Tool builders who sort and inspect wafers keep asking us for a small wafer handling robot arm, so let's make one. It takes a wafer from one station, turns, and sets it down at the next, in a clean room at normal air pressure. It lifts, turns and reaches in a straight line, and the wafer mustn't twist on the way. I expect to sell 300 a year and want parts plus assembly under $6,000.

It hangs in the tool's deck: twelve M5 threads on a 386 mm circle round a 330 mm opening, with 350 mm free below the deck's top face. Keep it under 20 kg, since two people drop it in. The blade takes four 4-40 UNC screws on a 35.3 mm circle and holds the wafer's centre 150 mm ahead of that circle's centre. Blade and wafer weigh up to 0.68 kg. I need 160 mm of lift at 254 mm/s, 300 degrees of turn at 360 degrees/s, and the blade's mount 200 mm out from the turning axis, moving at 800 mm/s or more in mid stroke. During a turn the wafer must sit over the middle of the robot. Our cabinet feeds 48 V for up to 220 W of rated motor power, plus 24 V and 5 V, through one 44-way D-sub. Vacuum comes in a 3/32 inch tube.

When the stop circuit cuts the motors, the wafer must stay at its height and stay held. Running into an end at full speed mustn't break anything. No drive parts or grease may lie open beside the wafer. We have turning, milling, routing, laser cutting, bending, welding and printing in house, and suppliers for castings, forgings, extrusions, mouldings, grinding, plating and circuit boards.

---

**What the brief loads onto each axis**

- Lift: I estimate 8 kg moving, wafer included, so 8 × 9.81 = 78 N to hold.
- Turn: with the whole payload at the wafer's centre, 224 + 150 = 374 mm out, its inertia is 0.68 × 0.374² = 0.095 kg m². Reaching 6.3 rad/s in 0.25 s takes 0.095 × 25 = 2.4 N m, before arm and rotor.
- Tipping: 0.68 × 9.81 × 0.374 = 2.5 N m at the column.

**Decisions**

1. **A straight reach without a slide.** Going from 150 mm behind the axis to 200 mm ahead needs a 350 mm slide, with its rail open beside the wafer. Two equal links do it with closed joints. Links of 100 mm would reach 200 mm only when dead straight, so I take 112 mm. The controller stops 2.5° short of straight, at 223.8 mm. Folded back, the wrist stands 151 mm behind the axis, which puts the wafer over the column.

2. **No motors in the arm.** Servos at elbow and wrist would add mass at the end and at least one more drive to a $6,000 budget. Instead, a 40-tooth pulley on the column drives a 20-tooth elbow hub, and a 14-tooth spindle on the upper arm drives a 28-tooth wrist pulley. The elbow turns back twice as fast as the shoulder, and the wrist cancels the rest. At 240°/s the wrist passes mid stroke at 224 × 4.19 = 938 mm/s.

3. **Motors stand still while the column rises.** A turn motor with gearbox and encoder is 182 mm tall. Riding on the lift, it would need 182 + 160 mm of travel, plus a 26 mm stand and 26 mm of plates: 394 mm, against 350. So all three motors stand on the base. Two 10 mm ball splines carry turn and reach up to the carriage at any height.

4. **Turn and reach.** Each has a 60 W servo, a 30:1 strain-wave gearbox, a 1:1 belt to its spline and a 20:48 belt, 72:1 in all. At 360°/s the motor runs at 4,320 rpm. Torque is 0.13 × 72 × 0.65 = 6.1 N m; I rate turn at 5 and reach at 4, with 8 N m peak. Direct-drive ring motors would avoid the belts, but I expect them to break the cost aim.

5. **Belts set the peak torque.** At 8 N m the upper-arm belt pulls 8 / 0.0318 = 251 N of its 252 N. The spline belts pull 291 of 300 N, and the carriage belts 209 of 252 N. The amplifiers are therefore limited to 2.1 A.

6. **One shaft inside the other.** The 68 mm column turns on two 6808 bearings 80 mm apart. The reach shaft inside it is 22 mm with a 10 mm bore for leads and vacuum. Its two 6804 bearings, one in the column's top and one at the carriage, stand 254 mm apart, so the payload's tipping puts 2.5 / 0.254 = 10 N of side load on each. Over 297 mm, 8 N m twists it by about 0.08°.

7. **Lift.** A 90 W servo drives a 12 × 10 mm lead screw through 24:66 teeth. Force is 0.195 × 2.75 × 2π × 0.6 / 0.01 = 202 N, against 78 N. A bronze nut is chosen over a ball screw for cost. The steep thread can run back, so the motor has a spring-applied brake. Ball bushings run on two 12 mm rods.

8. **Running into the ends.** The lift has a polyurethane buffer at each end, round the screw. I estimate 4.6 J and, with the motor braking, 1 kN. At the top this goes down the screw into its foot, which therefore has an angular contact bearing, a 708, over a 3 mm retainer. For the turn, a pin pushes a sliding lug against a 50 mm polyurethane cord. An estimated 7.2 J over 25° at 31 mm radius, or 13.5 mm, means 530 N on average and about 1.2 kN at the end. Reach has a pin between two small buffers.

9. **Hanging it in the deck.** A 400 mm ring lies on the deck. Three standoffs, shimmed for level, join it to a 316 mm adapter ring that passes the opening. Rings and plates are aluminium: in steel, the mounting ring and the top and base plates alone would add about 9 kg.

10. **Leads, vacuum and clean air.** A rolling loop takes up the lift. Leads and tube then climb the reach shaft and take a slack turn over the elbow. The stop circuit cuts motors and brake supply but leaves the vacuum valve fed; it also closes a 56 ohm resistor in the cabinet across each of the turn and reach motors, to brake them. Both links close round their belts, the column's bearings are shielded, and a disc catches grease under the lead screw. Below the top plate a 1 mm shroud hangs from the adapter ring and closes round the base's rim, with a window for the cabinet's plug and a hole for the vacuum tube.

**Making 300 a year**

Casting the links would mean paying for tools, and the bearing seats would still need milling. So pieces come from stock.

- Plates, rings and carriage: laser-cut 6061 blanks, machined; related seats are bored in one set-up.
- Links and their floors: milled 6061, with rooms open from below. The upper arm's belt cover is a laser-cut blank, trimmed and drilled.
- Pulleys, hub, quill, housings, caps, cage struts, wrist collar, standoffs, spacers and motor stands: turned 6061, with teeth and pockets milled afterwards.
- Column and reach shaft: 304 tube. Posts, elbow spindle, idler pins and wrist flange: turned 303.
- Flat guards, retainers, clamp ring, pulley flanges and stop keeper: laser-cut 304. Turn and reach switch flags: 430, which inductive switches sense.
- Shroud: 1 mm 6061 sheet, laser-cut, rolled and welded.
- Switch post: sawn 6061 bar. Stop lug: milled 7075. Lock nut: brass. Drip disc: acetal. Guide rods: hardened shafting.
- Bought: motors, lead screw, splines, bushings, bearings, belts, small pulleys, switches, valve, filter and connectors. The interface board is made outside.

**Assembly and service**

1. Fit foot bearings, board, valve and front leads to the base, then the guard over the leads. The lead screw's bearing goes in with its outer ring's high shoulder down.
2. Build quill, bearings, column and reach shaft as one unit; screw it to the carriage.
3. Lay each carriage belt before its spline pulley goes on, because the belt won't pass the flanges afterwards.
4. Lower the carriage into the base; add rods, motors, posts and top plate.
5. Run the carriage down and tighten the second bushing pair, spline rings and lead nut where they settle. Then fit the idlers and tension their belts.
6. Add the mounting ring. Build the arm upside down with its leads and tube inside, screw it on, mesh its belt through the cover's opening, and join its leads and tube to those from the column.
7. Hang the robot by its mounting ring in a stand beside the deck's opening, because in the deck only 350 - 309 = 41 mm is left under it, too little to bring the shroud in. Bring the vacuum tube and the cabinet's cable up through the opening. Draw the tube through the shroud's hole and push it into its union. Then raise the shroud from below, screw it to the adapter ring, and plug in the cable through the window. Lower the robot into the deck with its shroud on.

With the robot back in the stand and the shroud off, the base belts change from below, once a bearing housing is drawn out. The turn belt needs arm and top plate off.

**Check against the brief**

- Lift 160 mm: met, 178 mm between limit switches. Speed 254 mm/s: met by ratio, at 4,190 motor rpm; its rating of 90 W / 0.195 N m means 4,410.
- Turn 300°: met, 336°. Speed 360°/s: met by ratio, at 4,320 rpm of 60 W / 0.13 N m, again 4,410.
- Reach 200 mm: met, 223.8 mm. Speed 800 mm/s: met, 938 mm/s in mid stroke.
- Turn and reach together: the reach motor turns with the sum of both, so they can't both run at full speed in the same direction.
- Wafer over the middle in a turn: met, within about 1 mm.
- Payload 0.68 kg: it takes 2.4 of the turn's 5 N m; the share of arm and rotor, sag and settling are to be tested.
- Depth 350 mm: met, 309 mm. Opening 330 mm: met, 316 mm. Deck and blade screws: met, twelve 5.5 mm holes on 386 mm and four 4-40 UNC threads on 35.3 mm.
- Mass 20 kg: estimated at 17 to 19 kg, 0.8 kg of it the shroud; to be weighed.
- Supply, 48 V and 220 W: met, 90 + 60 + 60 = 210 W rated. All three at rated current draw 5.5 × 48 = 264 W, so the cabinet must allow for that input.
- Connections: one 44-way D-sub and a union for the 3/32 inch tube are fitted; a pin plan has yet to show that 44 ways of 3 A are enough.
- Wafer doesn't twist: held by the tooth ratios; belt stretch to be tested.
- Wafer stays up and held on a stop: the brake must hold 78 × 0.01 / (2π × 2.75) = 0.045 N m at the motor, a rating that the motor's order must still name; the drop while it closes is to be tested. The vacuum stays on as long as the cabinet feeds the valve. Turn and reach have no brakes and, merely cut off, would coast, so the resistors slow them. The motors give 0.13 / 1.6 = 0.081 N m per ampere. At 48 V, 56 ohm passes 0.86 A, which with the gears' friction is 0.86 × 0.081 × 72 / 0.65 = 7.7 N m at the joint. That is only 4% under the belts' 8, on an assumed 65% efficiency, so the resistors must be raised if less is measured. This braking fades with the speed, and the arm could still strike a hand; how far it runs on is to be tested. This stays open until the tool builders tell us whether a locked guard keeps hands out until it stands.
- Full-speed overrun: met by sum only at the top of the lift with the motor braking, where the buffer gives 4 of its 5 mm. With the motor cut or still driving it gives more; that load has to be worked out, and the buffer lengthened if metal would meet. With braking, 1 kN goes down the screw into the bearing retainer. At 1.5 mm its bending at a screw hole would be 1,000 × 7 / 2π / 2.9 mm³, about 385 MPa, past 304's yield; at 3 mm it is 385 / 4 = 96 MPa. A 608 in the screw's foot, with a static rating of about 1.37 kN, should take at most half of that, 0.69 kN, as thrust. The 708 has the same size, but its 15° contact counts thrust at 0.46, so 1 kN loads it with 0.46 kN, against the 1.1 kN that I ask of it. It bears thrust one way only, and the carriage's weight presses it that way. The turn's 1.2 kN at 31 mm is 37 N m, against its belts' 8, so the share that rotors and arm send through the belts must be worked out before release. The lift's bottom stop, the turn and reach stops, and the belts behind them are to be tested.
- Nothing open beside the wafer: met, by the links round the arm's belts and by the shroud round the lift and its belts, which also keeps hands out. The carriage reaches 88 + 21 = 109 mm from the axis at one guide rod, and the lift motor's leads reach 130 mm. A shroud as wide as the base's 224 mm rim would miss the leads' room by 18 mm; at 270 mm inside, it clears them by 5 mm. The joints have running gaps, not rubbing seals, and the column drives 36 cm² × 16 cm = 0.58 litre of air out of the shroud as it sinks, so particles are to be counted.
- $6,000: not costed; parts and assembly must be priced for 300 a year before release. Stock machining, the bronze nut and the motorless arm serve it.
- Other weak spots: almost no belt margin at peak torque (the 2.1 A limit must be reset from measured torque), a bronze nut that wears, and leads that twist in the reach shaft as the arm turns, whose life is to be tested. At rated current the motors shed 264 - 210 = 54 W inside the shroud, so their temperature is to be tested too.

design.py (build123d, millimetres) builds the pieces and their assembly, and ends with product, the parts list, where each made piece names the folder of its shop programs. Its other words: bodies: what moves as one, the first standing still; joins: how the copies of a body hold; joints: a tree, each at 0 in the pose drawn; stops: copies that meet at the end of a range; couples: gears, screws, belts and cables; cables: drawn only; order: each copy with the way it comes from, and how far; show: about six seconds of the product at work; yearly: how many are made in a year; spec: the ratings, loads, sizes and flows of such a product; drives: what moves each axis; tools: tool points with their payload. Part 1 of 4:

FILE: design.py
import math
from collections import namedtuple

from build123d import *


def polar(radius, angle, centre=(0, 0)):
    return centre[0] + radius * math.cos(math.radians(angle)), centre[1] + radius * math.sin(math.radians(angle))


def spaced(radius, count, start=0, centre=(0, 0)):
    return [polar(radius, start + 360 * k / count, centre) for k in range(count)]


def paired(*points):
    return [(x, side * y) for x, y in points for side in (1, -1)]


def heading(start, end):
    return math.degrees(math.atan2(end[1] - start[1], end[0] - start[0]))


def along(route, leg, distance, turn=0):
    """A point on one leg of a route, and the leg's heading."""
    way = heading(*route[leg : leg + 2])
    return polar(distance, way, route[leg]), way + turn


class Round(namedtuple("Round", "outside bore edge", defaults=((), 0.4))):
    """A turned shape that stands on z = 0: outside and bore as (diameter, up to z), and the chamfer of its edges."""

    d = property(lambda self: max(d for d, _ in self.outside))
    length = property(lambda self: self.outside[-1][1])


class Teeth(namedtuple("Teeth", "count pitch z0 z1 start", defaults=(0,))):
    """GT pulley teeth of 3 or 5 mm pitch, from z0 to z1; the first groove lies at the angle start."""

    form = property(lambda self: GT[self.pitch])
    pitch_r = property(lambda self: self.count * self.pitch / math.tau)
    d = property(lambda self: round(2 * (self.pitch_r - self.form.cord), 2))
    root = property(lambda self: self.d / 2 - self.form.depth)

    def meshed(self, angle, driver, driver_angle):
        """These teeth, turned to mesh with the straight run of a link's belt; the angles are the two pulleys' in that link."""
        normal = -math.acos((driver.pitch_r - self.pitch_r) / LINK)
        run = driver.pitch_r * (normal - math.radians(driver_angle)) - LINK * math.sin(normal)
        return self._replace(start=round((math.degrees(normal - run / self.pitch_r) - angle) % (360 / self.count), 1))


# A pattern of holes that starts at the face z and runs depth along +z or -z; lead: a seat's chamfer; fine: the pitch of a fine thread.
# drill: clearance; flat: counterbore; seat: H7 bore; ream: dowel; tap: blind thread; thread: through; sink: for a countersunk screw; mouth: a lead-in alone.
Holes = namedtuple("Holes", "kind d at z depth lead fine", defaults=(0.4, None))
# A belt's form: the cords' height over the pulley's tips, the groove's depth and radius, the tips' radius, and the thickness of the belt's back.
Profile = namedtuple("Profile", "cord depth groove tip back")
Belt = namedtuple("Belt", "length pitch width")
Bearing = namedtuple("Bearing", "bore d width")
# A belt idler's pin: its shape, the width over its flats, and its tapped hole.
IdlerPin = namedtuple("IdlerPin", "shape flats hole")
# A clip on the base: the room under it, and its places as (point, heading), with the screw on the left.
Clip = namedtuple("Clip", "width height places")

# ---- Standards
GT, GT_FLANK = {3: Profile(0.38, 1.14, 0.85, 0.25, 1.26), 5: Profile(0.57, 1.93, 1.44, 0.5, 1.88)}, 12
UNC_4_40 = 2.845
PITCH = {2: 0.4, 2.5: 0.45, UNC_4_40: 0.635, 3: 0.5, 4: 0.7, 5: 0.8}
CLEAR = {2: 2.4, 2.5: 2.9, 3: 3.4, 4: 4.5, 5: 5.5}
CAP_HEAD = {2: 3.8, 2.5: 4.5, 3: 5.5, 4: 7, 5: 8.5}
HEX_KEY = {2: 1.5, 2.5: 2, 3: 2.5, 4: 3, 5: 4}
SUNK_HEAD = 2.24  # ISO 10642, times the thread
KEY_W, KEY_L, KEY_DEPTH, HUB_KEYWAY = 2, 16, 1.2, 1  # DIN 6885, for a shaft of 8
B608, B688, B6201, B63800 = Bearing(8, 22, 7), Bearing(8, 16, 5), Bearing(12, 32, 10), Bearing(10, 19, 7)
B6802, B6804, B6808, CROSSED = Bearing(15, 24, 5), Bearing(20, 32, 7), Bearing(40, 52, 7), Bearing(20, 31, 5)
# Bearing seats are drawn at their nominal size: H7 in housings, h6 under clamped rings, k5 under pressed ones.
SLIP = 0.04  # off a pilot's diameter
PRESS = 0.02  # off the reamed hole of an m6 pin
BOND = 0.02  # play of a seat for retaining compound
NIP = 0.1  # gap beside a bearing ring, so that a stack bears on one face only
CLAMP_GAP = 0.4  # under what clamps a stack of two rings, which may be 0.12 narrow each
PRELOAD = 0.1  # a pair's inner spacer is this much shorter than its outer one; it is faced to suit the pair's end play, for about 100 N
FLOAT = 0.5  # axial room each way for the free bearing of a shaft
ALIGN = 0.25  # radial room for what is lined up at assembly and then clamped
DOWEL_D, PIN_D = 2.5, 6
CENTRE = [(0, 0)]

# ---- Belts
# 3GT is allowed 20 N and 5GT 28 N for each mm of width. At peak torque they pull 34 of 120 N, 291 of 300 N, 209 of 252 N and 251 of 252 N;
# the fore belt only holds the blade's heading.
LIFT_BELT, SPLINE_BELT, CARRIAGE_BELT, UPPER_BELT, FORE_BELT = Belt(255, 3, 6), Belt(177, 3, 15), Belt(315, 5, 9), Belt(390, 5, 9), Belt(291, 3, 6)
BELT_PLAY = 0.5  # to the flange under a belt

# ---- Axes; angles from +x
LINK = 112
UPPER_ANGLE, FORE_ANGLE = 141.5, 186.5
RADIAL = (UPPER_ANGLE + FORE_ANGLE) / 2
ELBOW = polar(LINK, UPPER_ANGLE)
WRIST = polar(LINK, FORE_ANGLE, ELBOW)
LIFT_RANGE = (-56, 128)  # buffer to buffer; the limit switches trip 3 before each, which leaves a stroke of 178
THETA_RANGE, THETA_LIMIT = (-170.7, 170.7), 168  # to the buffered lug, and to the limit switches
REACH_RANGE = (-154, 24)  # buffer to buffer; the controller keeps 4 from each
LEAD, GEARBOX = 10, 30

# ---- Heights of the undersides, and thicknesses
BASE_T = 14
STAND_H = 26
MOTOR_Z = BASE_T + STAND_H
CARRIAGE_Z, CARRIAGE_T = 110, 15
DECK_Z = CARRIAGE_Z + CARRIAGE_T
THETA_PULLEY_Z, COLUMN_Z, COLLAR_Z = 141.5, 173, 369
TOP_Z, TOP_T = 298, 12
ADAPTER_Z, ADAPTER_T = 289, 10
RING_Z, RING_T = 309, 11
UPPER_Z, UPPER_H, UPPER_FLOOR_T = 379, 28, 4
FORE_Z, FORE_H, FORE_FLOOR_T = 411, 22, 3.5

# ---- Plan of the cage
POST_R, POST_ANGLES = 102, (170, 250, 324)
POSTS = [polar(POST_R, a) for a in POST_ANGLES]
SWITCH_ANGLE = 78
SWITCH_POST = polar(POST_R, SWITCH_ANGLE)
RODS = [polar(88, -4), polar(86, 139)]
SCREW = polar(63.5, 265)
LIFT_MOTOR = polar(56.4, 8.5, SCREW)
SPLINE_R, SPLINE_ANGLES = 66.3, (167, 62)
SPLINES = [polar(SPLINE_R, a) for a in SPLINE_ANGLES]
ARM_MOTORS = [polar(76, a + 42.8) for a in SPLINE_ANGLES]
MOTORS, SHAFTS = [LIFT_MOTOR, *ARM_MOTORS], [SCREW, *SPLINES]
STAND_ANGLES = [heading(motor, shaft) for motor, shaft in zip(MOTORS, SHAFTS)]

# ---- Rings and top plate
RING_D, RING_ID, RIM_R, STANDOFF_R = 400, 287, 193, 151
TOP_D, PLATE_SCREW_R, COLUMN_D = 254, 114.5, 68
RING = Round([(RING_D, RING_T)], [(RING_ID, RING_T)], 0.6)
RING_HOLE_AT = spaced(RIM_R, 12) + spaced(STANDOFF_R, 3) + spaced(STANDOFF_R, 3, 30)
RING_SINK = 5.5
RING_HOLES = [Holes("drill", CLEAR[5], RING_HOLE_AT, RING_T, -RING_T), Holes("flat", 9.2, RING_HOLE_AT, RING_T, -RING_SINK)]
STANDOFFS, PLATE_SCREWS, SHROUD_SCREWS = spaced(STANDOFF_R, 3), spaced(PLATE_SCREW_R, 3), spaced(147, 6, 30)
# The robot is levelled by shims on its three standoffs
STANDOFF = Round([(14, RING_Z - ADAPTER_Z - ADAPTER_T)], [(CLEAR[5], RING_Z - ADAPTER_Z - ADAPTER_T)])
ADAPTER = Round([(316, ADAPTER_T)], [(217, TOP_Z - ADAPTER_Z), (TOP_D + 0.2, ADAPTER_T)], 0.3)
ADAPTER_HOLES = [Holes("thread", 5, STANDOFFS, ADAPTER_T, -ADAPTER_T), Holes("thread", 5, PLATE_SCREWS, TOP_Z - ADAPTER_Z, ADAPTER_Z - TOP_Z), Holes("tap", 3, SHROUD_SCREWS, 0, 8)]
TOP = Round([(TOP_D, TOP_T)], [(80, 9), (COLUMN_D + 3, TOP_T)], 0.5)  # recessed underneath for the theta pulley
SPIGOT_D, SPIGOT_L, ROD_D, ROD_SOCKET, TOP_SINK, HEAD_SINK = 7, 3, 12, 5, 4.5, 4
TOP_LEAD = 1  # the plate takes the rods and the bearings first, and the posts after
TOP_HOLES = [
    Holes("drill", CLEAR[4], [*POSTS, SWITCH_POST], TOP_T, -TOP_T),
    Holes("flat", 8, [*POSTS, SWITCH_POST], TOP_T, -TOP_SINK),
    Holes("drill", CLEAR[5], PLATE_SCREWS, TOP_T, -TOP_T),
    Holes("sink", 5, PLATE_SCREWS, TOP_T, -1),
    Holes("tap", 3, [polar(117, a) for a in range(0, 360, 30) if a % 120], TOP_T, -6),
    Holes("seat", SPIGOT_D, POSTS, 0, SPIGOT_L + 0.5),
    Holes("seat", ROD_D, RODS, 0, ROD_SOCKET + 1, TOP_LEAD),
    Holes("flat", 25, SHAFTS, 0, HEAD_SINK),
    Holes("seat", B688.d, SHAFTS, HEAD_SINK, B688.width + FLOAT, TOP_LEAD),
]

# ---- Posts and rods
CAGE_H = TOP_Z - BASE_T
POST = Round([(SPIGOT_D - SLIP, SPIGOT_L), (10, SPIGOT_L + CAGE_H), (SPIGOT_D - SLIP, CAGE_H + 2 * SPIGOT_L)], edge=0.3)
POST_HOLES = [Holes("tap", 4, CENTRE, 0, 10), Holes("tap", 4, CENTRE, POST.length, -10)]
BUSHING_ROOM = 2  # in the base, for an overrun into the lower buffer
ROD_Z = BASE_T - BUSHING_ROOM - ROD_SOCKET
ROD = Round([(ROD_D, TOP_Z + ROD_SOCKET - ROD_Z)], edge=0.8)
ROD_HOLES = [Holes("tap", 4, CENTRE, 0, 11)]
SWITCH_POST_W = 10
SWITCH_L, SWITCH_W, SWITCH_T, SWITCH_SCREW_D, SWITCH_SCREW_X, SWITCH_EYE_X = 20, 8, 4.7, 3, -4, 6
SWITCH_GAP, LIFT_FLAG_D, LIFT_FLAG_L, LIFT_FLAG_Z = 0.8, 8, 12, CARRIAGE_T / 2  # the switches sense steel pins to 2 mm
LIFT_FLAG_R = POST_R - SWITCH_POST_W / 2 - SWITCH_T - SWITCH_GAP
LIFT_SWITCH_Z = [CARRIAGE_Z + LIFT_FLAG_Z + lift - SWITCH_EYE_X for lift in (LIFT_RANGE[0], 0, LIFT_RANGE[1])]
SWITCH_POST_HOLES = [Holes("tap", 4, CENTRE, 0, 11), Holes("tap", 4, CENTRE, CAGE_H, -11)]
SWITCH_POST_CROSS = [z + SWITCH_SCREW_X - BASE_T for z in LIFT_SWITCH_Z]

# ---- Motor stands and what stands on the base
# A belt, 2.4 thick, passes between a stand's wall and its pulley's flange
STAND_WEB, STAND_ROOM, STAND_FLARE, MOTOR_PILOT, SHAFT_D, SHAFT_FLAT = 4.5, 16.2, 24, 14, 8, 3
STAND = Round([(44, STAND_H)], [(MOTOR_PILOT, STAND_H)])
STAND_FEET = [polar(19.1, a) for a in (115, 180, 245)]
MOTOR_SCREWS = spaced(11, 4, 45)
STAND_HOLES = [
    Holes("tap", 3, STAND_FEET, 0, 8),
    Holes("drill", CLEAR[3], MOTOR_SCREWS, STAND_H - STAND_WEB, STAND_WEB),
    Holes("sink", 3, MOTOR_SCREWS, STAND_H - STAND_WEB, 1),
]
STAND_SLOTS = [(polar(math.hypot(*foot), heading((0, 0), foot) + a, motor), a) for motor, a in zip(MOTORS, STAND_ANGLES) for foot in STAND_FEET]
SLOT_TRAVEL, SLOT_HEAD, SLOT_SINK = 2, 6.4, 8  # for belt tension
# Each foot bearing is clamped in a housing that is wider than a drive pulley. With the housing drawn out downward, a belt passes round the shaft's end
HOUSING_D, HOUSING_LIP, HOUSING_FLANGE_T, FOOT_Z = 28, 1.5, 1.5, BASE_T - B608.width
RETAINER_D, RETAINER_ID, RETAINER_T, RETAINER_HOLES = 42, 19.8, 3, spaced(17.5, 3, 90)  # an overrun at the lift's top puts 1 kN on the lead screw's
HOUSING_Z = FOOT_Z + NIP
HOUSING_L, HOUSING_SINK = BASE_T + HOUSING_LIP - HOUSING_Z, HOUSING_Z + HOUSING_FLANGE_T
HOUSING = Round([(RETAINER_D, HOUSING_FLANGE_T), (HOUSING_D - SLIP, HOUSING_L)], [(B608.d, BASE_T - HOUSING_Z), (19.4, HOUSING_L)], 0.3)
HOUSING_HOLES = [Holes("drill", CLEAR[3], RETAINER_HOLES, 0, HOUSING_FLANGE_T)]
RETAINER_SCREWS = [(x + dx, y + dy) for x, y in SHAFTS for dx, dy in RETAINER_HOLES]
BOARD_ANGLE, BOARD_FROM, BOARD_L, BOARD_W, BOARD_T, BOARD_LIFT = 23, 14, 78, 55, 1.6, 6
D_SUB_X, D_SUB_PITCH, D_SUB_LUG = BOARD_L - 10.9, 47.1, 2.5  # a size B D-sub socket, IEC 60807-3; two of the board's screws pass its lugs
BOARD_HOLE_AT = paired((4, 23.9), (D_SUB_X, D_SUB_PITCH / 2))
BOARD_SCREWS = [polar(math.hypot(x + BOARD_FROM, y), BOARD_ANGLE + heading((-BOARD_FROM, 0), (x, y))) for x, y in BOARD_HOLE_AT]
# The headers lie flat, so that plugs and cables stay under the lowered carriage and 5 clear of its bushings: the middle of each mouth, and the way it faces
HEADERS = {"lift": (41.2, -27.5, 270), "theta": (0, -10.2, 180), "reach": (0, 10.2, 180), "switches": (51, 16, 90), "harness": (19.3, -28.6, 270), "vacuum": (20.5, 20, 90)}
MOTOR_HEADERS = ("lift", "theta", "reach")  # Micro-Fit 3.0, each on two pegs
MOTOR_HEADER, MOTOR_PLUG = (9.9, 18.65, 7.4), (7.6, 15.85, 8.3)  # length, width and height; the plug's length is what stands out of the header
HEADER_PEG_D, HEADER_PEGS = 3, [polar(y, angle + 90, polar(-4.6, angle, mouth)) for *mouth, angle in (HEADERS[name] for name in MOTOR_HEADERS) for y in (-3.85, 3.85)]
SOCKET_ANGLES, SOCKET_R, SOCKET_PITCH = (309, 236, 196), 102.5, 18
SOCKETS = [polar(SOCKET_R, a) for a in SOCKET_ANGLES]
SOCKET_SCREWS = [p for at, a in zip(SOCKETS, SOCKET_ANGLES) for p in spaced(SOCKET_PITCH / 2, 2, a + 90, at)]
VALVE, VALVE_PITCH, FILTER = (-5, -102), 22, polar(98, 284)
VACUUM_SWITCH, INLET = (-9, 41), polar(104, 123)
VALVE_SCREWS = spaced(VALVE_PITCH / 2, 2, 0, VALVE) + spaced(VALVE_PITCH / 2, 2, 0, VACUUM_SWITCH)
EARTHS = [polar(99, 219), polar(100, 293)]

# ---- Leads and tubes on the base. Those from the front pass the lift's pulley and belt under a guard; the others go round the drives, in clips
VALVE_ROUTE = [(-4, -97), (-4, -92.5), (15.5, -73), (15.5, -12.3), (0, 24.2)]
HARNESS_ROUTE = [(10.6, -99), (14.1, -86), (23, -77), (23, -48), (35, -32)]
THETA_ROUTE, TACHO_ROUTE = [(-47, -62), (-33, -25), (-15, -19)], [(-89, -10), (-89, 24), (-77, 36.3), (-50.5, 36.3), (-29.5, -15.5), (-17, -13)]
REACH_ROUTE, SWITCH_ROUTE = [(-47.4, 85.5), (-47.4, 68), (-29.8, 19)], [(40, 83), (55, 71), (55, 64)]
PULLEY_GUARD_T, PULLEY_GUARD_LIFT, PULLEY_GUARD_EAR, PULLEY_GUARD_SCREWS = 1, 3, 4.5, [(34, -78), (34, -56), (6.5, -28)]
PULLEY_GUARD_RIM = [*((point, PULLEY_GUARD_EAR) for point in ((-7, -88.5), PULLEY_GUARD_SCREWS[0], (34, -39), PULLEY_GUARD_SCREWS[2])), (SCREW, -11)]
FLOOR_CLIP_L, FLOOR_CLIP_WALL, FLOOR_CLIP_FOOT, FLOOR_CLIP_EAR = 6.4, 1, 1.5, 4.2
FLOOR_CLIPS = {
    "Lead clip": Clip(2.6, 2.6, [along(TACHO_ROUTE, 0, 14), along(TACHO_ROUTE, 1, 8.5), along(TACHO_ROUTE, 2, 18), along(TACHO_ROUTE, 3, 38, 180)]),
    "Cable clip": Clip(4.2, 4.2, [along(THETA_ROUTE, 0, 18, 180), along(THETA_ROUTE, 1, 10.5, 180)]),
    "Flat clip": Clip(7.8, 2.8, [along(VALVE_ROUTE, 3, 28), along(SWITCH_ROUTE, 0, 8)]),
    "Bundle clip": Clip(10.6, 6.2, [along(REACH_ROUTE, 1, 18, 180), along(REACH_ROUTE, 1, 42)]),
}
FLOOR_CLIP_SCREWS = [polar(clip.width / 2 + FLOOR_CLIP_EAR, way + 90, point) for clip in FLOOR_CLIPS.values() for point, way in clip.places]

# ---- Base plate
BASE = Round([(224, BASE_T)], edge=0.8)
POST_SINK, ROD_SINK = 6.5, 4.5
BASE_HOLES = [
    Holes("seat", HOUSING_D, SHAFTS, BASE_T, HOUSING_SINK - BASE_T - 0.5),
    Holes("thread", 3, RETAINER_SCREWS, BASE_T, HOUSING_SINK - BASE_T),
    Holes("flat", 20, MOTORS, BASE_T, -3),
    Holes("flat", 23, RODS, BASE_T, -BUSHING_ROOM),
    Holes("drill", CLEAR[4], [*POSTS, SWITCH_POST, *RODS], BASE_T, -BASE_T),
    Holes("seat", SPIGOT_D, POSTS, BASE_T, -SPIGOT_L - 0.5),
    Holes("seat", ROD_D, RODS, ROD_Z + ROD_SOCKET, -ROD_SOCKET),
    Holes("tap", 3, [*BOARD_SCREWS, *PULLEY_GUARD_SCREWS, *FLOOR_CLIP_SCREWS, *EARTHS, INLET], BASE_T, -7.5),
    Holes("tap", 2.5, SOCKET_SCREWS + VALVE_SCREWS, BASE_T, -6),
    Holes("tap", 5, [FILTER], BASE_T, -7),
    Holes("flat", 8, [*POSTS, SWITCH_POST], 0, POST_SINK),
    Holes("flat", 8, RODS, 0, ROD_SINK),
    Holes("flat", RETAINER_D + 1, SHAFTS, 0, HOUSING_SINK),
    Holes("mouth", HOUSING_D, SHAFTS, HOUSING_SINK, 2),
]

# ---- Shroud. Its lip closes round the base plate's rim, and its wall clears the lift motor's leads, which reach 130 from the axis
SHROUD_T, SHROUD_ID = 1, 270
SHROUD = Round([(SHROUD_ID + 2 * SHROUD_T, ADAPTER_Z - SHROUD_T), (ADAPTER.d, ADAPTER_Z)], [(BASE.d + 2, SHROUD_T), (SHROUD_ID, ADAPTER_Z)], 0.2)
SHROUD_HOLES = [Holes("drill", CLEAR[3], SHROUD_SCREWS, ADAPTER_Z, -SHROUD_T)]
SHROUD_CUT, SHROUD_WINDOW_W, SHROUD_WINDOW_Z = (120, 140), 62, (BASE_T + 4, BASE_T + 24)  # for the plug of the controller's cable
SHROUD_TUBE_D, SHROUD_TUBE_Z = 4, 45  # for the vacuum tube

# ---- Drive pulleys, bought
HUB_D, DRIVE_FLANGE_D, DRIVE_FLANGE_T, DRIVE_PULLEY_H = 12, 26, 0.8, 21
DRIVE_TEETH, LIFT_DRIVE_TEETH = (Teeth(24, 3, z, DRIVE_PULLEY_H - DRIVE_FLANGE_T) for z in (4.3, 13))
SET_SCREW_D, SET_SCREW_L, DRIVE_SET_Z, LIFT_DRIVE_SET_Z, LIFT_SET_Z, KEY_Z = 4, 5, 13, 7, 29, 11.5
SPLINE_BELT_Z, LIFT_BELT_Z = (BASE_T + teeth.z0 + BELT_PLAY for teeth in (DRIVE_TEETH, LIFT_DRIVE_TEETH))

# ---- Lift drive
# An overrun at full speed brings 4.6 J. With the motor braking at 400 N it ends 4 into a buffer, at 1 kN; metal would meet at 5
BUFFER, BUFFER_GRIP, BUFFER_ROOM, THRUST_T = Round([(22, 20)], [(17, 20)], 0.3), 0.2, 5, 1.5
THRUST_Z = CARRIAGE_Z + LIFT_RANGE[0] - BUFFER_ROOM - THRUST_T
LIFT_TEETH, LIFT_PULLEY_L = Teeth(66, 3, LIFT_DRIVE_TEETH.z0, 20), THRUST_Z - BASE_T
LIFT_PULLEY = Round([(HUB_D, 7.5), (65, LIFT_TEETH.z0), (LIFT_TEETH.d, LIFT_TEETH.z1), (46, 24), (BUFFER.d, LIFT_PULLEY_L)], [(SHAFT_D, LIFT_PULLEY_L)], 0.3)
DRIP_Z = BASE_T + LIFT_PULLEY.outside[3][1]
DRIP_DISC, DRIP_SCREWS = Round([(46, 2.5)], [(BUFFER.d + 0.2, 1.5), (43, 2.5)], 0.1), spaced(16, 3, 60)
DRIP_HOLES = [Holes("drill", CLEAR[3], DRIP_SCREWS, DRIP_DISC.bore[0][1], -DRIP_DISC.bore[0][1])]
LIFT_PULLEY_HOLES = [Holes("tap", 3, DRIP_SCREWS, DRIP_Z - BASE_T, -6)]
NUT_D, NUT_H, CAGE_TOP, STRUT_R, STRUT_ANGLE = 35, 29, 40, 20.8, -64
# The nut is loose in its cage until its two screws are driven, from above through the cap
STRUT = Round([(6, NUT_H + FLOAT)], [(CLEAR[3], NUT_H + FLOAT)], 0.2)
CAP_T, NUT_SCREW_R, NUT_SCREW_ANGLE = CAGE_TOP - STRUT.length, 14.8, STRUT_ANGLE - 45
NUT_HOLES = [Holes("drill", 3.6, spaced(NUT_SCREW_R, 2, NUT_SCREW_ANGLE), NUT_H, -NUT_H)]
NUT_CAP = Round([(49, CAP_T)], [(BUFFER.d - BUFFER_GRIP, CAP_T)], 0.5)
NUT_CAP_HOLES = [Holes("thread", 3, spaced(STRUT_R, 4, STRUT_ANGLE), CAP_T, -CAP_T), Holes("drill", 6, NUT_HOLES[0].at, CAP_T, -CAP_T)]
STRUTS, NUT_SCREWS = spaced(STRUT_R, 4, STRUT_ANGLE, SCREW), spaced(NUT_SCREW_R, 2, NUT_SCREW_ANGLE, SCREW)

# ---- Ball splines and their pulleys; each pulley has one flange of its own, and clamps a loose one to its nut
SPLINE_D, SPLINE_NUT_D, SPLINE_NUT_L, SPLINE_RING_D, SPLINE_FLANGE_R, SPLINE_PILOT, SPLINE_PILOT_L = 10, 28, 32, 36, 21, 14, 1.5
SPLINE_NUT_Z = CARRIAGE_Z - 1
SPLINE_SCREWS = [p for at, a in zip(SPLINES, SPLINE_ANGLES) for p in spaced(SPLINE_FLANGE_R, 4, a + 45, at)]
PULLEY_FLANGE_D, PULLEY_FLANGE_T, SPLINE_PULLEY_SCREWS, SPLINE_SINK = 34, 1, spaced(9.8, 4, 45), 2.7
SPLINE_TEETH = Teeth(20, 5, SPLINE_PILOT_L + PULLEY_FLANGE_T, 12.5)
SPLINE_PULLEY_L = SPLINE_TEETH.z1 + PULLEY_FLANGE_T
SPLINE_PULLEY = Round([(SPLINE_PILOT - SLIP, SPLINE_TEETH.z0), (SPLINE_TEETH.d, SPLINE_TEETH.z1), (PULLEY_FLANGE_D, SPLINE_PULLEY_L)], [(11, SPLINE_PULLEY_L)], 0.3)
SPLINE_PULLEY_HOLES = [Holes("drill", CLEAR[2.5], SPLINE_PULLEY_SCREWS, SPLINE_PULLEY_L, SPLINE_TEETH.z0 - SPLINE_PULLEY_L), Holes("flat", 4.8, SPLINE_PULLEY_SCREWS, SPLINE_PULLEY_L, -SPLINE_SINK)]

# ---- Quill and column bearings
QUILL_SINK, QUILL_FOOT, QUILL_BORE, SHOULDER_D = 6, 50, 25, 43.5
QUILL_Z, COLUMN_SPAN, THETA_SPIGOT, QUILL_PILOT = DECK_Z - QUILL_SINK, 80, 3, 1.8
COLUMN_BEARING_Z = (COLUMN_Z + THETA_SPIGOT, COLUMN_Z + THETA_SPIGOT + COLUMN_SPAN)
COLUMN_INNER_Z = (COLUMN_BEARING_Z[0] + PRELOAD / 2, COLUMN_BEARING_Z[1] - PRELOAD / 2)
QUILL_CAP_Z = COLUMN_INNER_Z[1] + B6808.width - QUILL_PILOT
QUILL_L = QUILL_CAP_Z - CLAMP_GAP - QUILL_Z
QUILL = Round([(QUILL_FOOT - SLIP, 19), (SHOULDER_D, COLUMN_INNER_Z[0] - QUILL_Z), (B6808.bore, QUILL_L)], [(B6804.d, B6804.width), (QUILL_BORE, QUILL_L)])
QUILL_SCREWS, QUILL_CAP_SCREWS = spaced(20.5, 4), spaced(16.3, 4)
QUILL_HOLES = [Holes("tap", 4, QUILL_SCREWS, 0, 9), Holes("tap", 3, QUILL_CAP_SCREWS, QUILL_L, -7)]
QUILL_CAP = Round([(B6808.bore - SLIP, QUILL_PILOT), (SHOULDER_D, 5.8)], [(QUILL_BORE, 5.8)], 0.3)
QUILL_CAP_HOLES = [Holes("drill", CLEAR[3], QUILL_CAP_SCREWS, QUILL_CAP.length, -QUILL_CAP.length)]
SPACER_L = COLUMN_SPAN - B6808.width
INNER_SPACER = Round([(SHOULDER_D, SPACER_L - PRELOAD)], [(B6808.bore + 0.2, SPACER_L - PRELOAD)], 0.2)
OUTER_SPACER = Round([(B6808.d - 0.2, SPACER_L)], [(48, SPACER_L)], 0.2)

# ---- Theta's stop: the pulley's pin meets a lug that slides between two long buffers in a curved groove of the carriage. Arcs are half angles.
# An overrun at full speed and full reach, with the motor still driving, brings 7.2 J. It ends after 25 degrees, at 1.2 kN; metal would meet at 30
STOP_ANGLE, STOP_R, STOP_PIN_L, STOP_PIN_DEPTH = 5, 31, 24, 14
STOP_PIN = polar(STOP_R, STOP_ANGLE + 180)
LUG_GROOVE, LUG_DEPTH, LUG_PLAY, LUG_ARC = (27.5, 40.5), 11, 0.2, 25
LUG_MIDDLE, LUG_FOOT, LUG_FOOT_H = sum(LUG_GROOVE) / 2, (LUG_GROOVE[0] + LUG_PLAY / 2, LUG_GROOVE[1] - LUG_PLAY / 2), LUG_DEPTH - LUG_PLAY
FINGER_X, FINGER_W, FINGER_ROOT, SHANK_W, SHANK_H, LUG_H = (LUG_FOOT[0], LUG_FOOT[0] + 9), 4, 1, 10, 16.5, 22.5
THETA_BUFFER_D, THETA_BUFFER_L, THETA_BUFFER_NIP = 10, 50, 0.2
THETA_BUFFER_SWEEP, LUG_GROOVE_ARC = math.degrees(THETA_BUFFER_L / LUG_MIDDLE), LUG_ARC + math.degrees((THETA_BUFFER_L - THETA_BUFFER_NIP) / LUG_MIDDLE)
KEEPER_T, KEEPER_RADII, KEEPER_WINDOW_R, KEEPER_WINDOW_ARC, KEEPER_EAR = 3, (26, 41.7), 37.2, 40.3, 4
KEEPER_SCREW_R, KEEPER_ANGLES = 44.5, (-85, -35, -10, 10, 35, 85)
KEEPER_SCREWS = [polar(KEEPER_SCREW_R, STOP_ANGLE + a) for a in KEEPER_ANGLES]
# Two switches read a tab on the pulley's flange. The first alone is home, from +150; both are the upper limit, and the second alone is the lower
THETA_FLANGE_T, THETA_FLANGE_R, TAB_R, TAB_ANGLE, TAB_ARC, THETA_SWITCH_STEP = 1.5, 38.8, 43.2, 29, 180 - THETA_LIMIT, 18
THETA_SWITCH_D, THETA_SWITCH_PITCH, THETA_SWITCH_L, THETA_SWITCH_R, THETA_SWITCH_ROOM = 5, 0.5, 20, 41.5, 7
THETA_SWITCHES = [polar(THETA_SWITCH_R, TAB_ANGLE + 180 - before) for before in (THETA_SWITCH_STEP, 0)]
THETA_SWITCH_Z = THETA_PULLEY_Z - THETA_FLANGE_T - SWITCH_GAP - THETA_SWITCH_L

# ---- Column, its pulley and its cap
COLUMN_L, COLUMN_BORE, CAP_PILOT = COLLAR_Z - COLUMN_Z, 48, 51  # the bore is the upper 6808's shoulder
COLUMN = Round([(COLUMN_D, COLUMN_L)], [(B6808.d, THETA_SPIGOT + COLUMN_SPAN + B6808.width), (COLUMN_BORE, COLUMN_L - 6), (CAP_PILOT, COLUMN_L)])
# Pulley and cap each stand on a pilot, and a dowel clocks each to the column and carries its torque
THETA_CIRCLE, COLLAR_CIRCLE, THETA_DOWEL_D, THETA_DOWEL_L, THETA_DOWEL_DEPTH, CAP_DOWEL_D, CAP_DOWEL_L, CAP_DOWEL_DEPTH = 30, 29.8, 4, 12, 6.5, 3, 8, 4.5
THETA_SCREWS, COLLAR_SCREWS = spaced(THETA_CIRCLE, 4, STOP_ANGLE + 45), spaced(COLLAR_CIRCLE, 6)
THETA_DOWEL, CAP_DOWEL = polar(THETA_CIRCLE, STOP_ANGLE), polar(COLLAR_CIRCLE, 30)
THETA_FLANGE_SCREWS = [polar(STOP_R, STOP_ANGLE + a) for a in (-90, 0, 90)]
COLUMN_HOLES = [
    Holes("tap", 4, THETA_SCREWS, 0, 8),
    Holes("ream", THETA_DOWEL_D + PRESS, [THETA_DOWEL], 0, 6),
    Holes("tap", 3, COLLAR_SCREWS, COLUMN_L, -7),
    Holes("ream", CAP_DOWEL_D - PRESS, [CAP_DOWEL], COLUMN_L, -CAP_DOWEL_DEPTH),
]
THETA_TEETH, THETA_H, THETA_SINK = Teeth(48, 5, 0, 11.5), COLUMN_Z - THETA_PULLEY_Z, 18
THETA_PULLEY = Round([(THETA_TEETH.d, THETA_TEETH.z1), (77, THETA_H - CLAMP_GAP), (B6808.d - SLIP, THETA_H + THETA_SPIGOT)], [(48, THETA_H + THETA_SPIGOT)], 0.3)
THETA_HOLES = [
    Holes("drill", CLEAR[4], THETA_SCREWS, 0, THETA_H),
    Holes("flat", 7.6, THETA_SCREWS, 0, THETA_SINK),
    Holes("ream", PIN_D - PRESS, [STOP_PIN], 0, STOP_PIN_DEPTH),
    Holes("tap", 3, THETA_FLANGE_SCREWS, 0, 6),
]
THETA_DOWEL_HOLES = [Holes("ream", THETA_DOWEL_D - PRESS, [THETA_DOWEL], THETA_H - CLAMP_GAP, -THETA_DOWEL_DEPTH)]
CAP_SPIGOT, COLLAR_H, BEARING_PROUD, COLLAR_SINK = 4, 9.5, 1.5, 3.5
CAP_L, SHOULDER_Z = CAP_SPIGOT + COLLAR_H, COLLAR_Z + COLLAR_H
COLUMN_CAP = Round([(CAP_PILOT - SLIP, CAP_SPIGOT), (69, CAP_L)], [(28, CAP_L + BEARING_PROUD - B6804.width - FLOAT), (B6804.d, CAP_L)], 0.5)
TOP_BEARING_Z = SHOULDER_Z + BEARING_PROUD - B6804.width

# ---- Reach's stops and home. A pin under the upper arm's roof runs in a groove of the shoulder pulley, which has a buffer at each end.
# A switch beside it reads a steel flag between the groove's ends, at 0.8. The flag's edge, at reach -110, is home: the wafer is then over the column
GROOVE_R, GROOVE_DEPTH, REACH_BUFFER, REACH_PIN_ANGLE, REACH_PIN_L, REACH_EYE_ANGLE = 21, 6.5, Round([(10, 6)], edge=0.5), 45, 14, -35
BUFFER_ARC = 2 * math.degrees(math.asin((PIN_D + REACH_BUFFER.d) / 4 / GROOVE_R))
GROOVE_ENDS = [UPPER_ANGLE + REACH_PIN_ANGLE + end + side * BUFFER_ARC for end, side in zip(REACH_RANGE, (-1, 1))]
REACH_STOP, REACH_SWITCH, REACH_SWITCH_GAP = polar(GROOVE_R, REACH_PIN_ANGLE), polar(SWITCH_EYE_X, 0, polar(GROOVE_R, REACH_EYE_ANGLE)), 0.5
REACH_SWITCH_SCREW = polar(SWITCH_SCREW_X, 180, REACH_SWITCH)
GROOVE_W, REACH_FLAG_T, REACH_FLAG_SCREWS = REACH_BUFFER.d + 0.2, 2, [polar(GROOVE_R, a) for a in (260, 300)]
REACH_FLAG_W, FLAG_TRACK_W, REACH_FLAG_SINK = 10.4, 11, REACH_FLAG_T + SWITCH_GAP - REACH_SWITCH_GAP
REACH_FLAG_ANGLE, REACH_FLAG_ARC = sum(GROOVE_ENDS) / 2 + 180, 180 - (GROOVE_ENDS[1] - GROOVE_ENDS[0]) / 2 - math.degrees(math.asin(GROOVE_W / 2 / GROOVE_R))
REACH_FLAG_HOLES = [Holes("drill", CLEAR[2], REACH_FLAG_SCREWS, REACH_FLAG_T, -REACH_FLAG_T), Holes("sink", 2, REACH_FLAG_SCREWS, REACH_FLAG_T, -1)]
SHOULDER_SCREWS = [polar(GROOVE_R, a) for a in range(40, 360, 80)]  # unevenly spaced, so that the pulley goes on one way only
COLUMN_CAP_HOLES = [
    Holes("drill", CLEAR[3], COLLAR_SCREWS, CAP_L, -COLLAR_H),
    Holes("flat", 6.2, COLLAR_SCREWS, CAP_L, -COLLAR_SINK),
    Holes("ream", CAP_DOWEL_D + PRESS, [CAP_DOWEL], CAP_L, -COLLAR_H),
    Holes("tap", 3, SHOULDER_SCREWS, CAP_L, -8),
]
SHOULDER_TEETH, SHOULDER_SINK = Teeth(40, 5, 7.5, 17), 11
SHOULDER_PULLEY = Round([(69.6, SHOULDER_TEETH.z0), (SHOULDER_TEETH.d, SHOULDER_TEETH.z1)], [(B6804.d, BEARING_PROUD + FLOAT), (28, SHOULDER_TEETH.z1)], 0.3)
SHOULDER_HOLES = [
    Holes("drill", CLEAR[3], SHOULDER_SCREWS, SHOULDER_TEETH.z1, -SHOULDER_TEETH.z1),
    Holes("flat", 6.2, SHOULDER_SCREWS, SHOULDER_TEETH.z1, -SHOULDER_SINK),
    Holes("tap", 2, REACH_FLAG_SCREWS, SHOULDER_TEETH.z1 - REACH_FLAG_SINK, -5),
]
SHOULDER_TOP = SHOULDER_Z + SHOULDER_TEETH.z1

# ---- Reach shaft and its pulley; two dowels at each end carry the torque
REACH_PULLEY_Z, REACH_SHAFT_Z, REACH_L = 97, 104, 297
REACH_SHAFT = Round([(B6804.bore, QUILL_Z + B6804.width - REACH_SHAFT_Z), (22, TOP_BEARING_Z - REACH_SHAFT_Z), (B6804.bore, REACH_L)], [(10, REACH_L)], 0.3)
SHAFT_CIRCLE, SHAFT_DOWEL_D, SHAFT_DOWEL_L, SHAFT_DOWEL_DEPTH = 7.5, 3, 8, 4.5
SHAFT_SCREWS, SHAFT_DOWELS = spaced(SHAFT_CIRCLE, 4, 45), [polar(SHAFT_CIRCLE, a) for a in (90, 180)]
REACH_SHAFT_HOLES = [
    holes for z, way in ((0, 1), (REACH_L, -1))
    for holes in (Holes("tap", 3, SHAFT_SCREWS, z, 8 * way), Holes("ream", SHAFT_DOWEL_D - PRESS, SHAFT_DOWELS, z, SHAFT_DOWEL_DEPTH * way))
]
WIRE_SLOT, SHAFT_SLOT_L = 5.6, 9
REACH_TEETH, REACH_H, REACH_SINK, REACH_SEAT = Teeth(48, 5, 1, 11), QUILL_Z - REACH_PULLEY_Z - NIP, 3.2, REACH_SHAFT_Z - REACH_PULLEY_Z
REACH_PULLEY = Round([(78, REACH_TEETH.z0), (REACH_TEETH.d, REACH_TEETH.z1), (23.5, REACH_H)], [(22, REACH_SINK), (9, REACH_SEAT), (B6804.bore, REACH_H)], 0.3)
REACH_POCKET, REACH_POCKET_Z = (14, 32.5), 6.5
REACH_PULLEY_HOLES = [Holes("drill", CLEAR[3], SHAFT_SCREWS, REACH_SEAT, REACH_SINK - REACH_SEAT), Holes("ream", SHAFT_DOWEL_D + PRESS, SHAFT_DOWELS, REACH_SEAT, REACH_SINK - REACH_SEAT)]

# ---- The carriage belts' idlers, both set and clamped from above. Theta's pin is an eccentric, turned by a tommy; the flats of reach's ride in a groove. They take up 2.2 and 2.9 of belt
IDLER_TRAVEL, IDLER_GROOVE, IDLER_FLATS_H, CARRIAGE_IDLER = 3, 0.6, 2, (48, -30)
CARRIAGE_BELT_Z = (SPLINE_NUT_Z + SPLINE_NUT_L + PULLEY_FLANGE_T + BELT_PLAY, REACH_PULLEY_Z + REACH_TEETH.z0 + BELT_PLAY)
THETA_IDLER, REACH_IDLER = (polar(CARRIAGE_IDLER[1], a + 90, polar(CARRIAGE_IDLER[0], a)) for a in SPLINE_ANGLES)
THETA_FOOT, REACH_FOOT = CARRIAGE_BELT_Z[0] - BELT_PLAY - DECK_Z, CARRIAGE_Z - CARRIAGE_BELT_Z[1] + BELT_PLAY - B6201.width + IDLER_GROOVE
THETA_PIN, REACH_PIN_SHAPE = (Round([(15, foot), (B6201.bore - BOND, foot + B6201.width)], edge=0.2) for foot in (THETA_FOOT, REACH_FOOT))
THETA_PIVOT = polar(-IDLER_TRAVEL / 2, SPLINE_ANGLES[0], THETA_IDLER)
THETA_PIN_HOLES = [Holes("drill", CLEAR[4], [(-IDLER_TRAVEL / 2, 0)], THETA_PIN.length, -THETA_PIN.length), Holes("flat", 2.5, [(3.6, 0)], THETA_PIN.length, -8)]
REACH_PIN = IdlerPin(REACH_PIN_SHAPE, 13, Holes("thread", 4, CENTRE, 0, REACH_PIN_SHAPE.length))

# ---- Carriage: its outline runs round these circles, hollow where the radius is negative
CARRIAGE_RIM = [(SCREW, 24.5), (LIFT_MOTOR, -27.5), (RODS[0], 21), (polar(50, 30), 50), (polar(81, SWITCH_ANGLE), 10), (ARM_MOTORS[1], -23), (RODS[1], 21), (SPLINES[0], 26.5), (ARM_MOTORS[0], -23)]
BUSHING_D, BUSHING_L, BUSHING_FLANGE, BUSHING_PITCH, QUILL_HEAD = 21, 57, 6, 32, 4.2
# Each rod runs in a long bushing and in a short one that stands on it, flange to flange, under the same two screws
UPPER_BUSHING_L, BUSHING_SCREW_Z = 30, DECK_Z + 2 * BUSHING_FLANGE
BUSHING_SCREWS = [p for at in RODS for p in spaced(BUSHING_PITCH / 2, 2, 0, at)]
SADDLE, SADDLE_T, SADDLE_TIE_X, STRAND = (-61, -9.5), 3, 7, 2.6
LIFT_FLAG_DEPTH = 13
# Only the first rod's long bushing is piloted. The others, the spline rings and the lead nut find their places on their shafts, and are screwed down there
CARRIAGE_HOLES = [
    Holes("flat", 28, CENTRE, CARRIAGE_T, -CARRIAGE_T),
    Holes("flat", 26, [polar(80, 22)], CARRIAGE_T, -CARRIAGE_T),
    Holes("seat", QUILL_FOOT, CENTRE, CARRIAGE_T, -QUILL_SINK),
    Holes("seat", BUSHING_D, RODS[:1], CARRIAGE_T, -CARRIAGE_T),
    Holes("flat", BUSHING_D + 2 * ALIGN, RODS[1:], CARRIAGE_T, -CARRIAGE_T),
    Holes("flat", SPLINE_RING_D + 2 * ALIGN, SPLINES, CARRIAGE_T, -CARRIAGE_T),
    Holes("flat", BUFFER.d - BUFFER_GRIP, [SCREW], CARRIAGE_T, -CARRIAGE_T),
    Holes("drill", CLEAR[4], QUILL_SCREWS, CARRIAGE_T - QUILL_SINK, QUILL_SINK - CARRIAGE_T),
    Holes("drill", CLEAR[3], STRUTS, CARRIAGE_T, -CARRIAGE_T),
    Holes("tap", 3, SPLINE_SCREWS + KEEPER_SCREWS + NUT_SCREWS, CARRIAGE_T, -8),
    Holes("tap", 4, [*BUSHING_SCREWS, THETA_PIVOT], CARRIAGE_T, -9.5),
    Holes("thread", THETA_SWITCH_D, THETA_SWITCHES, CARRIAGE_T, THETA_SWITCH_ROOM - CARRIAGE_T, fine=THETA_SWITCH_PITCH),
    Holes("flat", 7.6, QUILL_SCREWS, 0, QUILL_HEAD),
    Holes("flat", 7.6, THETA_SWITCHES, 0, THETA_SWITCH_ROOM),
    Holes("tap", 3, [SADDLE], 0, 7),
]

# ---- The links' idlers hang from their roofs on eccentric pins, which are turned by a tommy and clamped by their screws. They take up 4 and 2 of belt
THROW, UPPER_IDLER, FORE_IDLER = 2, (58, 14.4), (60, 6.6)
UPPER_PIVOT, FORE_PIVOT = (polar(THROW, 180, idler) for idler in (UPPER_IDLER, FORE_IDLER))
FLANGED_IDLER, IDLER_FLANGE_D, IDLER_FLANGE_T, UPPER_PIN_SINK = Bearing(15, 32, 11), 35, 0.75, 5.5
UPPER_PIN, FORE_PIN = Round([(19, 0.7), (FLANGED_IDLER.bore - BOND, 11.7)], edge=0.2), Round([(12.5, 1.5), (B63800.bore - BOND, 6.8)], edge=0.2)
UPPER_PIN_HOLES, FORE_PIN_HOLES = (
    [Holes("drill", CLEAR[screw], [(-THROW, 0)], pin.length, -pin.length), Holes("drill", tommy, [(x, 0)], pin.length, -pin.length)]
    for pin, screw, tommy, x in ((UPPER_PIN, 4, 2.5, 4.6), (FORE_PIN, 3, 2, 2.8))
)
UPPER_PIN_HOLES += [Holes("flat", 7.6, [(-THROW, 0)], UPPER_PIN.length, -UPPER_PIN_SINK)]

# ---- Upper arm: x runs from the shoulder to the elbow. A room is a list of outlines, each given by the circles that it runs round
UPPER_W, UPPER_OVAL, NOSE_D, NOSE_BLEND, ARM_EDGE = 75, 83, 46, 3.5, 0.5
FAR_END = [(LINK, 0)]
UPPER_ROOM_H, UPPER_BAY_H, NOSE_RECESS, FLOOR_SINK, TIP_SINK = 18, 25, 2.7, 2.6, 2.2
SHOULDER_ROOM_R = 35.6  # a slack belt that lies on this wall, 3.8 thick, passes the shoulder pulley's tips by 0.5
UPPER_ROOM = [[((0, 0), SHOULDER_ROOM_R), ((LINK, 0), 17.8)], [(UPPER_PIVOT, IDLER_FLANGE_D / 2 + THROW + 0.4)]]
UPPER_BAY = [[((11.2, 0), 4.2), ((40, 0), 4.2)], [((45, -9), 11), ((75, -9), 11)]]  # for the leads, their plug and the tube's union
SWITCH_BAY, SWITCH_BAY_H = [[(polar(x, 0, REACH_SWITCH), 4.2) for x in (-9.2, 17)]], SHOULDER_TOP + REACH_SWITCH_GAP + SWITCH_T - UPPER_Z
# The belt's cover comes off downward, past the column cap; the floor beyond it carries the elbow and stays on
COVER_X, SEAM = (12, 82), 0.2
COVER_SCREWS, UPPER_SCREWS, UPPER_DOWELS = paired((34, 33.8), (76, 31)), paired((88, 29), (106, 23)), paired((96, 27))
NOSE_SCREWS = [polar(20, a, FAR_END[0]) for a in (45, -45)]
HUB_SCREW_R, DRUM_D, ACCESS_D, PLUG_GRIP = 19.5, 33, 5, 0.3
ACCESS = polar(HUB_SCREW_R, 210, FAR_END[0])  # the elbow is turned to bring each of the hub's screws over this hole
ACCESS_NOTCH = [[(FAR_END[0], 2.6), (ACCESS, 2.6)]]
SHAFT_SEAT_H, REACH_PIN_DEPTH = REACH_SHAFT_Z + REACH_L - UPPER_Z, 7
UPPER_HOLES = [
    Holes("seat", B6804.bore, CENTRE, UPPER_ROOM_H, SHAFT_SEAT_H - UPPER_ROOM_H),
    Holes("flat", DRUM_D + 1, FAR_END, UPPER_ROOM_H, UPPER_H - UPPER_ROOM_H),
    Holes("ream", DOWEL_D - PRESS, UPPER_DOWELS, UPPER_FLOOR_T, 4),
    Holes("ream", SHAFT_DOWEL_D + PRESS, SHAFT_DOWELS, SHAFT_SEAT_H, 4),
    Holes("flat", NOSE_D + 2, FAR_END, UPPER_H, -NOSE_RECESS),
    Holes("drill", CLEAR[3], SHAFT_SCREWS, UPPER_H, SHAFT_SEAT_H - UPPER_H),
    Holes("sink", 3, SHAFT_SCREWS, UPPER_H, -1),
]
UPPER_FIXINGS = [
    Holes("tap", 2, NOSE_SCREWS, UPPER_FLOOR_T, 8),
    Holes("tap", 2.5, UPPER_SCREWS + COVER_SCREWS, UPPER_FLOOR_T, 8),
    Holes("tap", 3, [REACH_SWITCH_SCREW], SWITCH_BAY_H, 4.2),
    Holes("tap", 4, [UPPER_PIVOT], UPPER_ROOM_H, 7),
    Holes("ream", PIN_D - PRESS, [REACH_STOP], UPPER_ROOM_H, REACH_PIN_DEPTH),
]
COVER_HOLES = [Holes("drill", CLEAR[2.5], COVER_SCREWS, 0, UPPER_FLOOR_T), Holes("flat", 4.8, COVER_SCREWS, 0, FLOOR_SINK)]
FOOT_D, FOOT_SINK, FOOT_SCREW_R = 26.5, 1, 10.4
FOOT_SCREWS = spaced(FOOT_SCREW_R, 4, 45, FAR_END[0])
LEDGE_D, LEDGE_H = 34.6, 6.7  # keeps the belt on the hub
FLOOR_WAY, FLOOR_WAY_Z = [[((80, -5), 4.5), ((97, 0), 3.2)], [((97, 0), 3.2), ((LINK, 0), 3.2)]], 1.3  # the leads pass under the hub

UPPER_FLOOR_HOLES = [
    Holes("seat", FOOT_D, FAR_END, LEDGE_H, UPPER_FLOOR_T - FOOT_SINK - LEDGE_H),
    Holes("ream", DOWEL_D + PRESS, UPPER_DOWELS, UPPER_FLOOR_T, -UPPER_FLOOR_T),
    Holes("drill", ACCESS_D, [ACCESS], 0, LEDGE_H),
    Holes("drill", CLEAR[2.5], UPPER_SCREWS, 0, UPPER_FLOOR_T),
    Holes("flat", 4.8, UPPER_SCREWS, 0, FLOOR_SINK),
    Holes("drill", CLEAR[2], NOSE_SCREWS, 0, UPPER_FLOOR_T),
    Holes("flat", 4.1, NOSE_SCREWS, 0, TIP_SINK),
    Holes("drill", CLEAR[3], FOOT_SCREWS, 0, UPPER_FLOOR_T),
    Holes("sink", 3, FOOT_SCREWS, 0, 1),
]
DUCT_X, DUCT_W, DUCT_H, DUCT_WALL, ARM_PLUG, ARM_PLUG_SIZE, ARM_UNION = (14, 34), 8, 6.5, 0.7, (62, -6), (16, 7, 4.5), (60, -14)

# ---- Elbow. A ring clamps the outer rings into the hub, and the lock nut draws the inner rings onto their shorter spacer
SPINDLE_Z, HUB_Z, FOOT_T = UPPER_Z + UPPER_FLOOR_T - FOOT_SINK, SHOULDER_Z + SHOULDER_TEETH.z0, 3.5
CLAMP_Z, CLAMP_T, CLAMP_D, CLAMP_BORE, CLAMP_SCREWS = FORE_Z + CLAMP_GAP, 1.5, 32.6, 21.6, spaced(14, 4)
ELBOW_BEARING_Z = (HUB_Z + 1.5, CLAMP_Z - B6802.width)
ELBOW_INNER_Z = (ELBOW_BEARING_Z[0] + PRELOAD / 2, ELBOW_BEARING_Z[1] - PRELOAD / 2)
LOCK_NUT_Z, LOCK_NUT_H, LOCK_PITCH = ELBOW_INNER_Z[1] + B6802.width, 3.8, 1
LOCK_NUT = Round([(17.6, 0.5), (20, LOCK_NUT_H)], [(B6802.bore, LOCK_NUT_H)], 0.15)
LOCK_NOTCH_D, LOCK_NOTCH_R, LOCK_NOTCH_H = 3, 10.3, 1.6  # for a four-pin socket
SPINDLE_TEETH = Teeth(14, 3, 33.5, 40.5)
RELIEF = (13.4, LOCK_NUT_Z - SPINDLE_Z - 2, LOCK_NUT_Z - SPINDLE_Z)
SPINDLE = Round([(FOOT_D - SLIP, FOOT_T), (17.6, ELBOW_INNER_Z[0] - SPINDLE_Z), (B6802.bore, RELIEF[1]), (RELIEF[0], RELIEF[2]), (B6802.bore, SPINDLE_TEETH.z0), (SPINDLE_TEETH.d, SPINDLE_TEETH.z1)], [(7, SPINDLE_TEETH.z1)], 0.3)
SPINDLE_HOLES, SPINDLE_SLOT_H = [Holes("thread", 3, spaced(FOOT_SCREW_R, 4, 45), 0, FOOT_T)], 4
HUB_TEETH, HUB_L, HUB_FLANGE = Teeth(20, 5, 0, 10).meshed(FORE_ANGLE - UPPER_ANGLE, SHOULDER_TEETH, -UPPER_ANGLE), FORE_Z - HUB_Z, 6
HUB = Round([(HUB_TEETH.d, HUB_TEETH.z1), (DRUM_D, HUB_L - HUB_FLANGE), (NOSE_D, HUB_L)], [(21, ELBOW_BEARING_Z[0] - HUB_Z), (B6802.d, HUB_L)], 0.3)
HUB_SCREWS, FORE_DOWELS = [polar(HUB_SCREW_R, a) for a in (65, 150, 210, 295)], [polar(HUB_SCREW_R, a) for a in (105, 255)]
HUB_HOLES = [
    Holes("drill", CLEAR[2.5], HUB_SCREWS, HUB_L - HUB_FLANGE, HUB_FLANGE),
    Holes("flat", 4.8, HUB_SCREWS, HUB_L - HUB_FLANGE, FLOOR_SINK),
    Holes("ream", DOWEL_D + PRESS, FORE_DOWELS, HUB_L - HUB_FLANGE, HUB_FLANGE),
    Holes("tap", 2, CLAMP_SCREWS, HUB_L, -5.5),
]
ELBOW_SPACER_L = ELBOW_BEARING_Z[1] - ELBOW_BEARING_Z[0] - B6802.width
ELBOW_SPACER = Round([(B6802.d - 0.1, ELBOW_SPACER_L)], [(21, ELBOW_SPACER_L)], 0.2)
SPINDLE_SPACER = Round([(17.6, ELBOW_SPACER_L - PRELOAD)], [(B6802.bore + 0.1, ELBOW_SPACER_L - PRELOAD)], 0.2)
UPPER_BELT_Z, FORE_BELT_Z = HUB_Z + 0.3, SPINDLE_Z + SPINDLE_TEETH.z0 + BELT_PLAY

# ---- Forearm: x runs from the elbow to the wrist
TIP_D, TIP_DROP, WRIST_RECESS = 41, 2.5, 2.5
FORE_RIM = [((0, 0), NOSE_D / 2), ((LINK, 0), TIP_D / 2)]
FORE_ROOM_H, FORE_BAY_H, COIL_R, FORE_ROOM_W, FORE_WAY_Y = 13, 19.5, 16.6, 29.2, -10.5
FORE_ROOM = [[((0, 0), COIL_R)], [((0, 0), FORE_ROOM_W / 2), ((LINK, 0), FORE_ROOM_W / 2)], [((LINK, 0), 17)], [(FORE_PIVOT, B63800.d / 2 + THROW + 0.5)]]
# The leads lie in a slack turn over the spindle, which takes up the elbow's twist. A sheet keeps them off the belt
FORE_BAY = [[((0, 0), COIL_R)], [((0, FORE_WAY_Y), 3.3), ((64, FORE_WAY_Y), 3.3)], [((64, FORE_WAY_Y), 3.3), ((83, -4), 6.5)]]
GUARD_T, GUARD_X, GUARD_TONGUE_W, GUARD_HOLE, GUARD_SCREWS = 0.8, (44, 70), 9.5, 9.2, [(24, 11), (39, 10)]
FORE_FLOOR_X, FORE_SCREWS = 15, paired((34, 18), (86, 18))  # the floor's hollow end closes round the hub; it comes off as the belt's cover
FORE_HOLES = [
    Holes("flat", 28.5, FAR_END, FORE_ROOM_H, FORE_H - FORE_ROOM_H),
    Holes("tap", 2.5, HUB_SCREWS, 0, 8),
    Holes("tap", 2.5, GUARD_SCREWS, FORE_ROOM_H, 6),
    Holes("tap", 3, [FORE_PIVOT], FORE_ROOM_H, 6),
    Holes("tap", 2, FORE_SCREWS, FORE_FLOOR_T, 6.5),
    Holes("ream", DOWEL_D - PRESS, FORE_DOWELS, 0, 4),
    Holes("flat", TIP_D + 2, FAR_END, FORE_H, -WRIST_RECESS),
    Holes("seat", CROSSED.d + BOND, FAR_END, FORE_H - WRIST_RECESS, -CROSSED.width),
]
SUMPS = [([[((97.5, 0), 4.5), ((LINK + 0.5, 0), 4.5)]], 4.8), ([[((90, -1), 4.5), ((97.5, 0), 4.5)]], 2.3)]  # the leads pass under the wrist pulley: rooms and depths
FORE_FLOOR_HOLES = [Holes("flat", 31, FAR_END, FORE_FLOOR_T, -0.8), Holes("drill", CLEAR[2], FORE_SCREWS, 0, FORE_FLOOR_T), Holes("flat", 4.1, FORE_SCREWS, 0, TIP_SINK)]

# ---- Wrist. The pulley has a flange under the belt; the collar between it and the bearing is the flange above
WRIST_BEARING_Z = FORE_Z + FORE_H - WRIST_RECESS - CROSSED.width
WRIST_FLANGE_D, WRIST_FLANGE_T, WRIST_SHOULDER, WRIST_BORE, FLANGE_PILOT = 28.8, 0.8, 23.2, 8.5, 1
WRIST_TEETH = Teeth(28, 3, WRIST_FLANGE_T, WRIST_FLANGE_T + 7).meshed(RADIAL - FORE_ANGLE, SPINDLE_TEETH, UPPER_ANGLE - FORE_ANGLE)
WRIST_PULLEY_Z, FLANGE_Z = FORE_BELT_Z - BELT_PLAY - WRIST_TEETH.z0, WRIST_BEARING_Z + CROSSED.width - FLANGE_PILOT
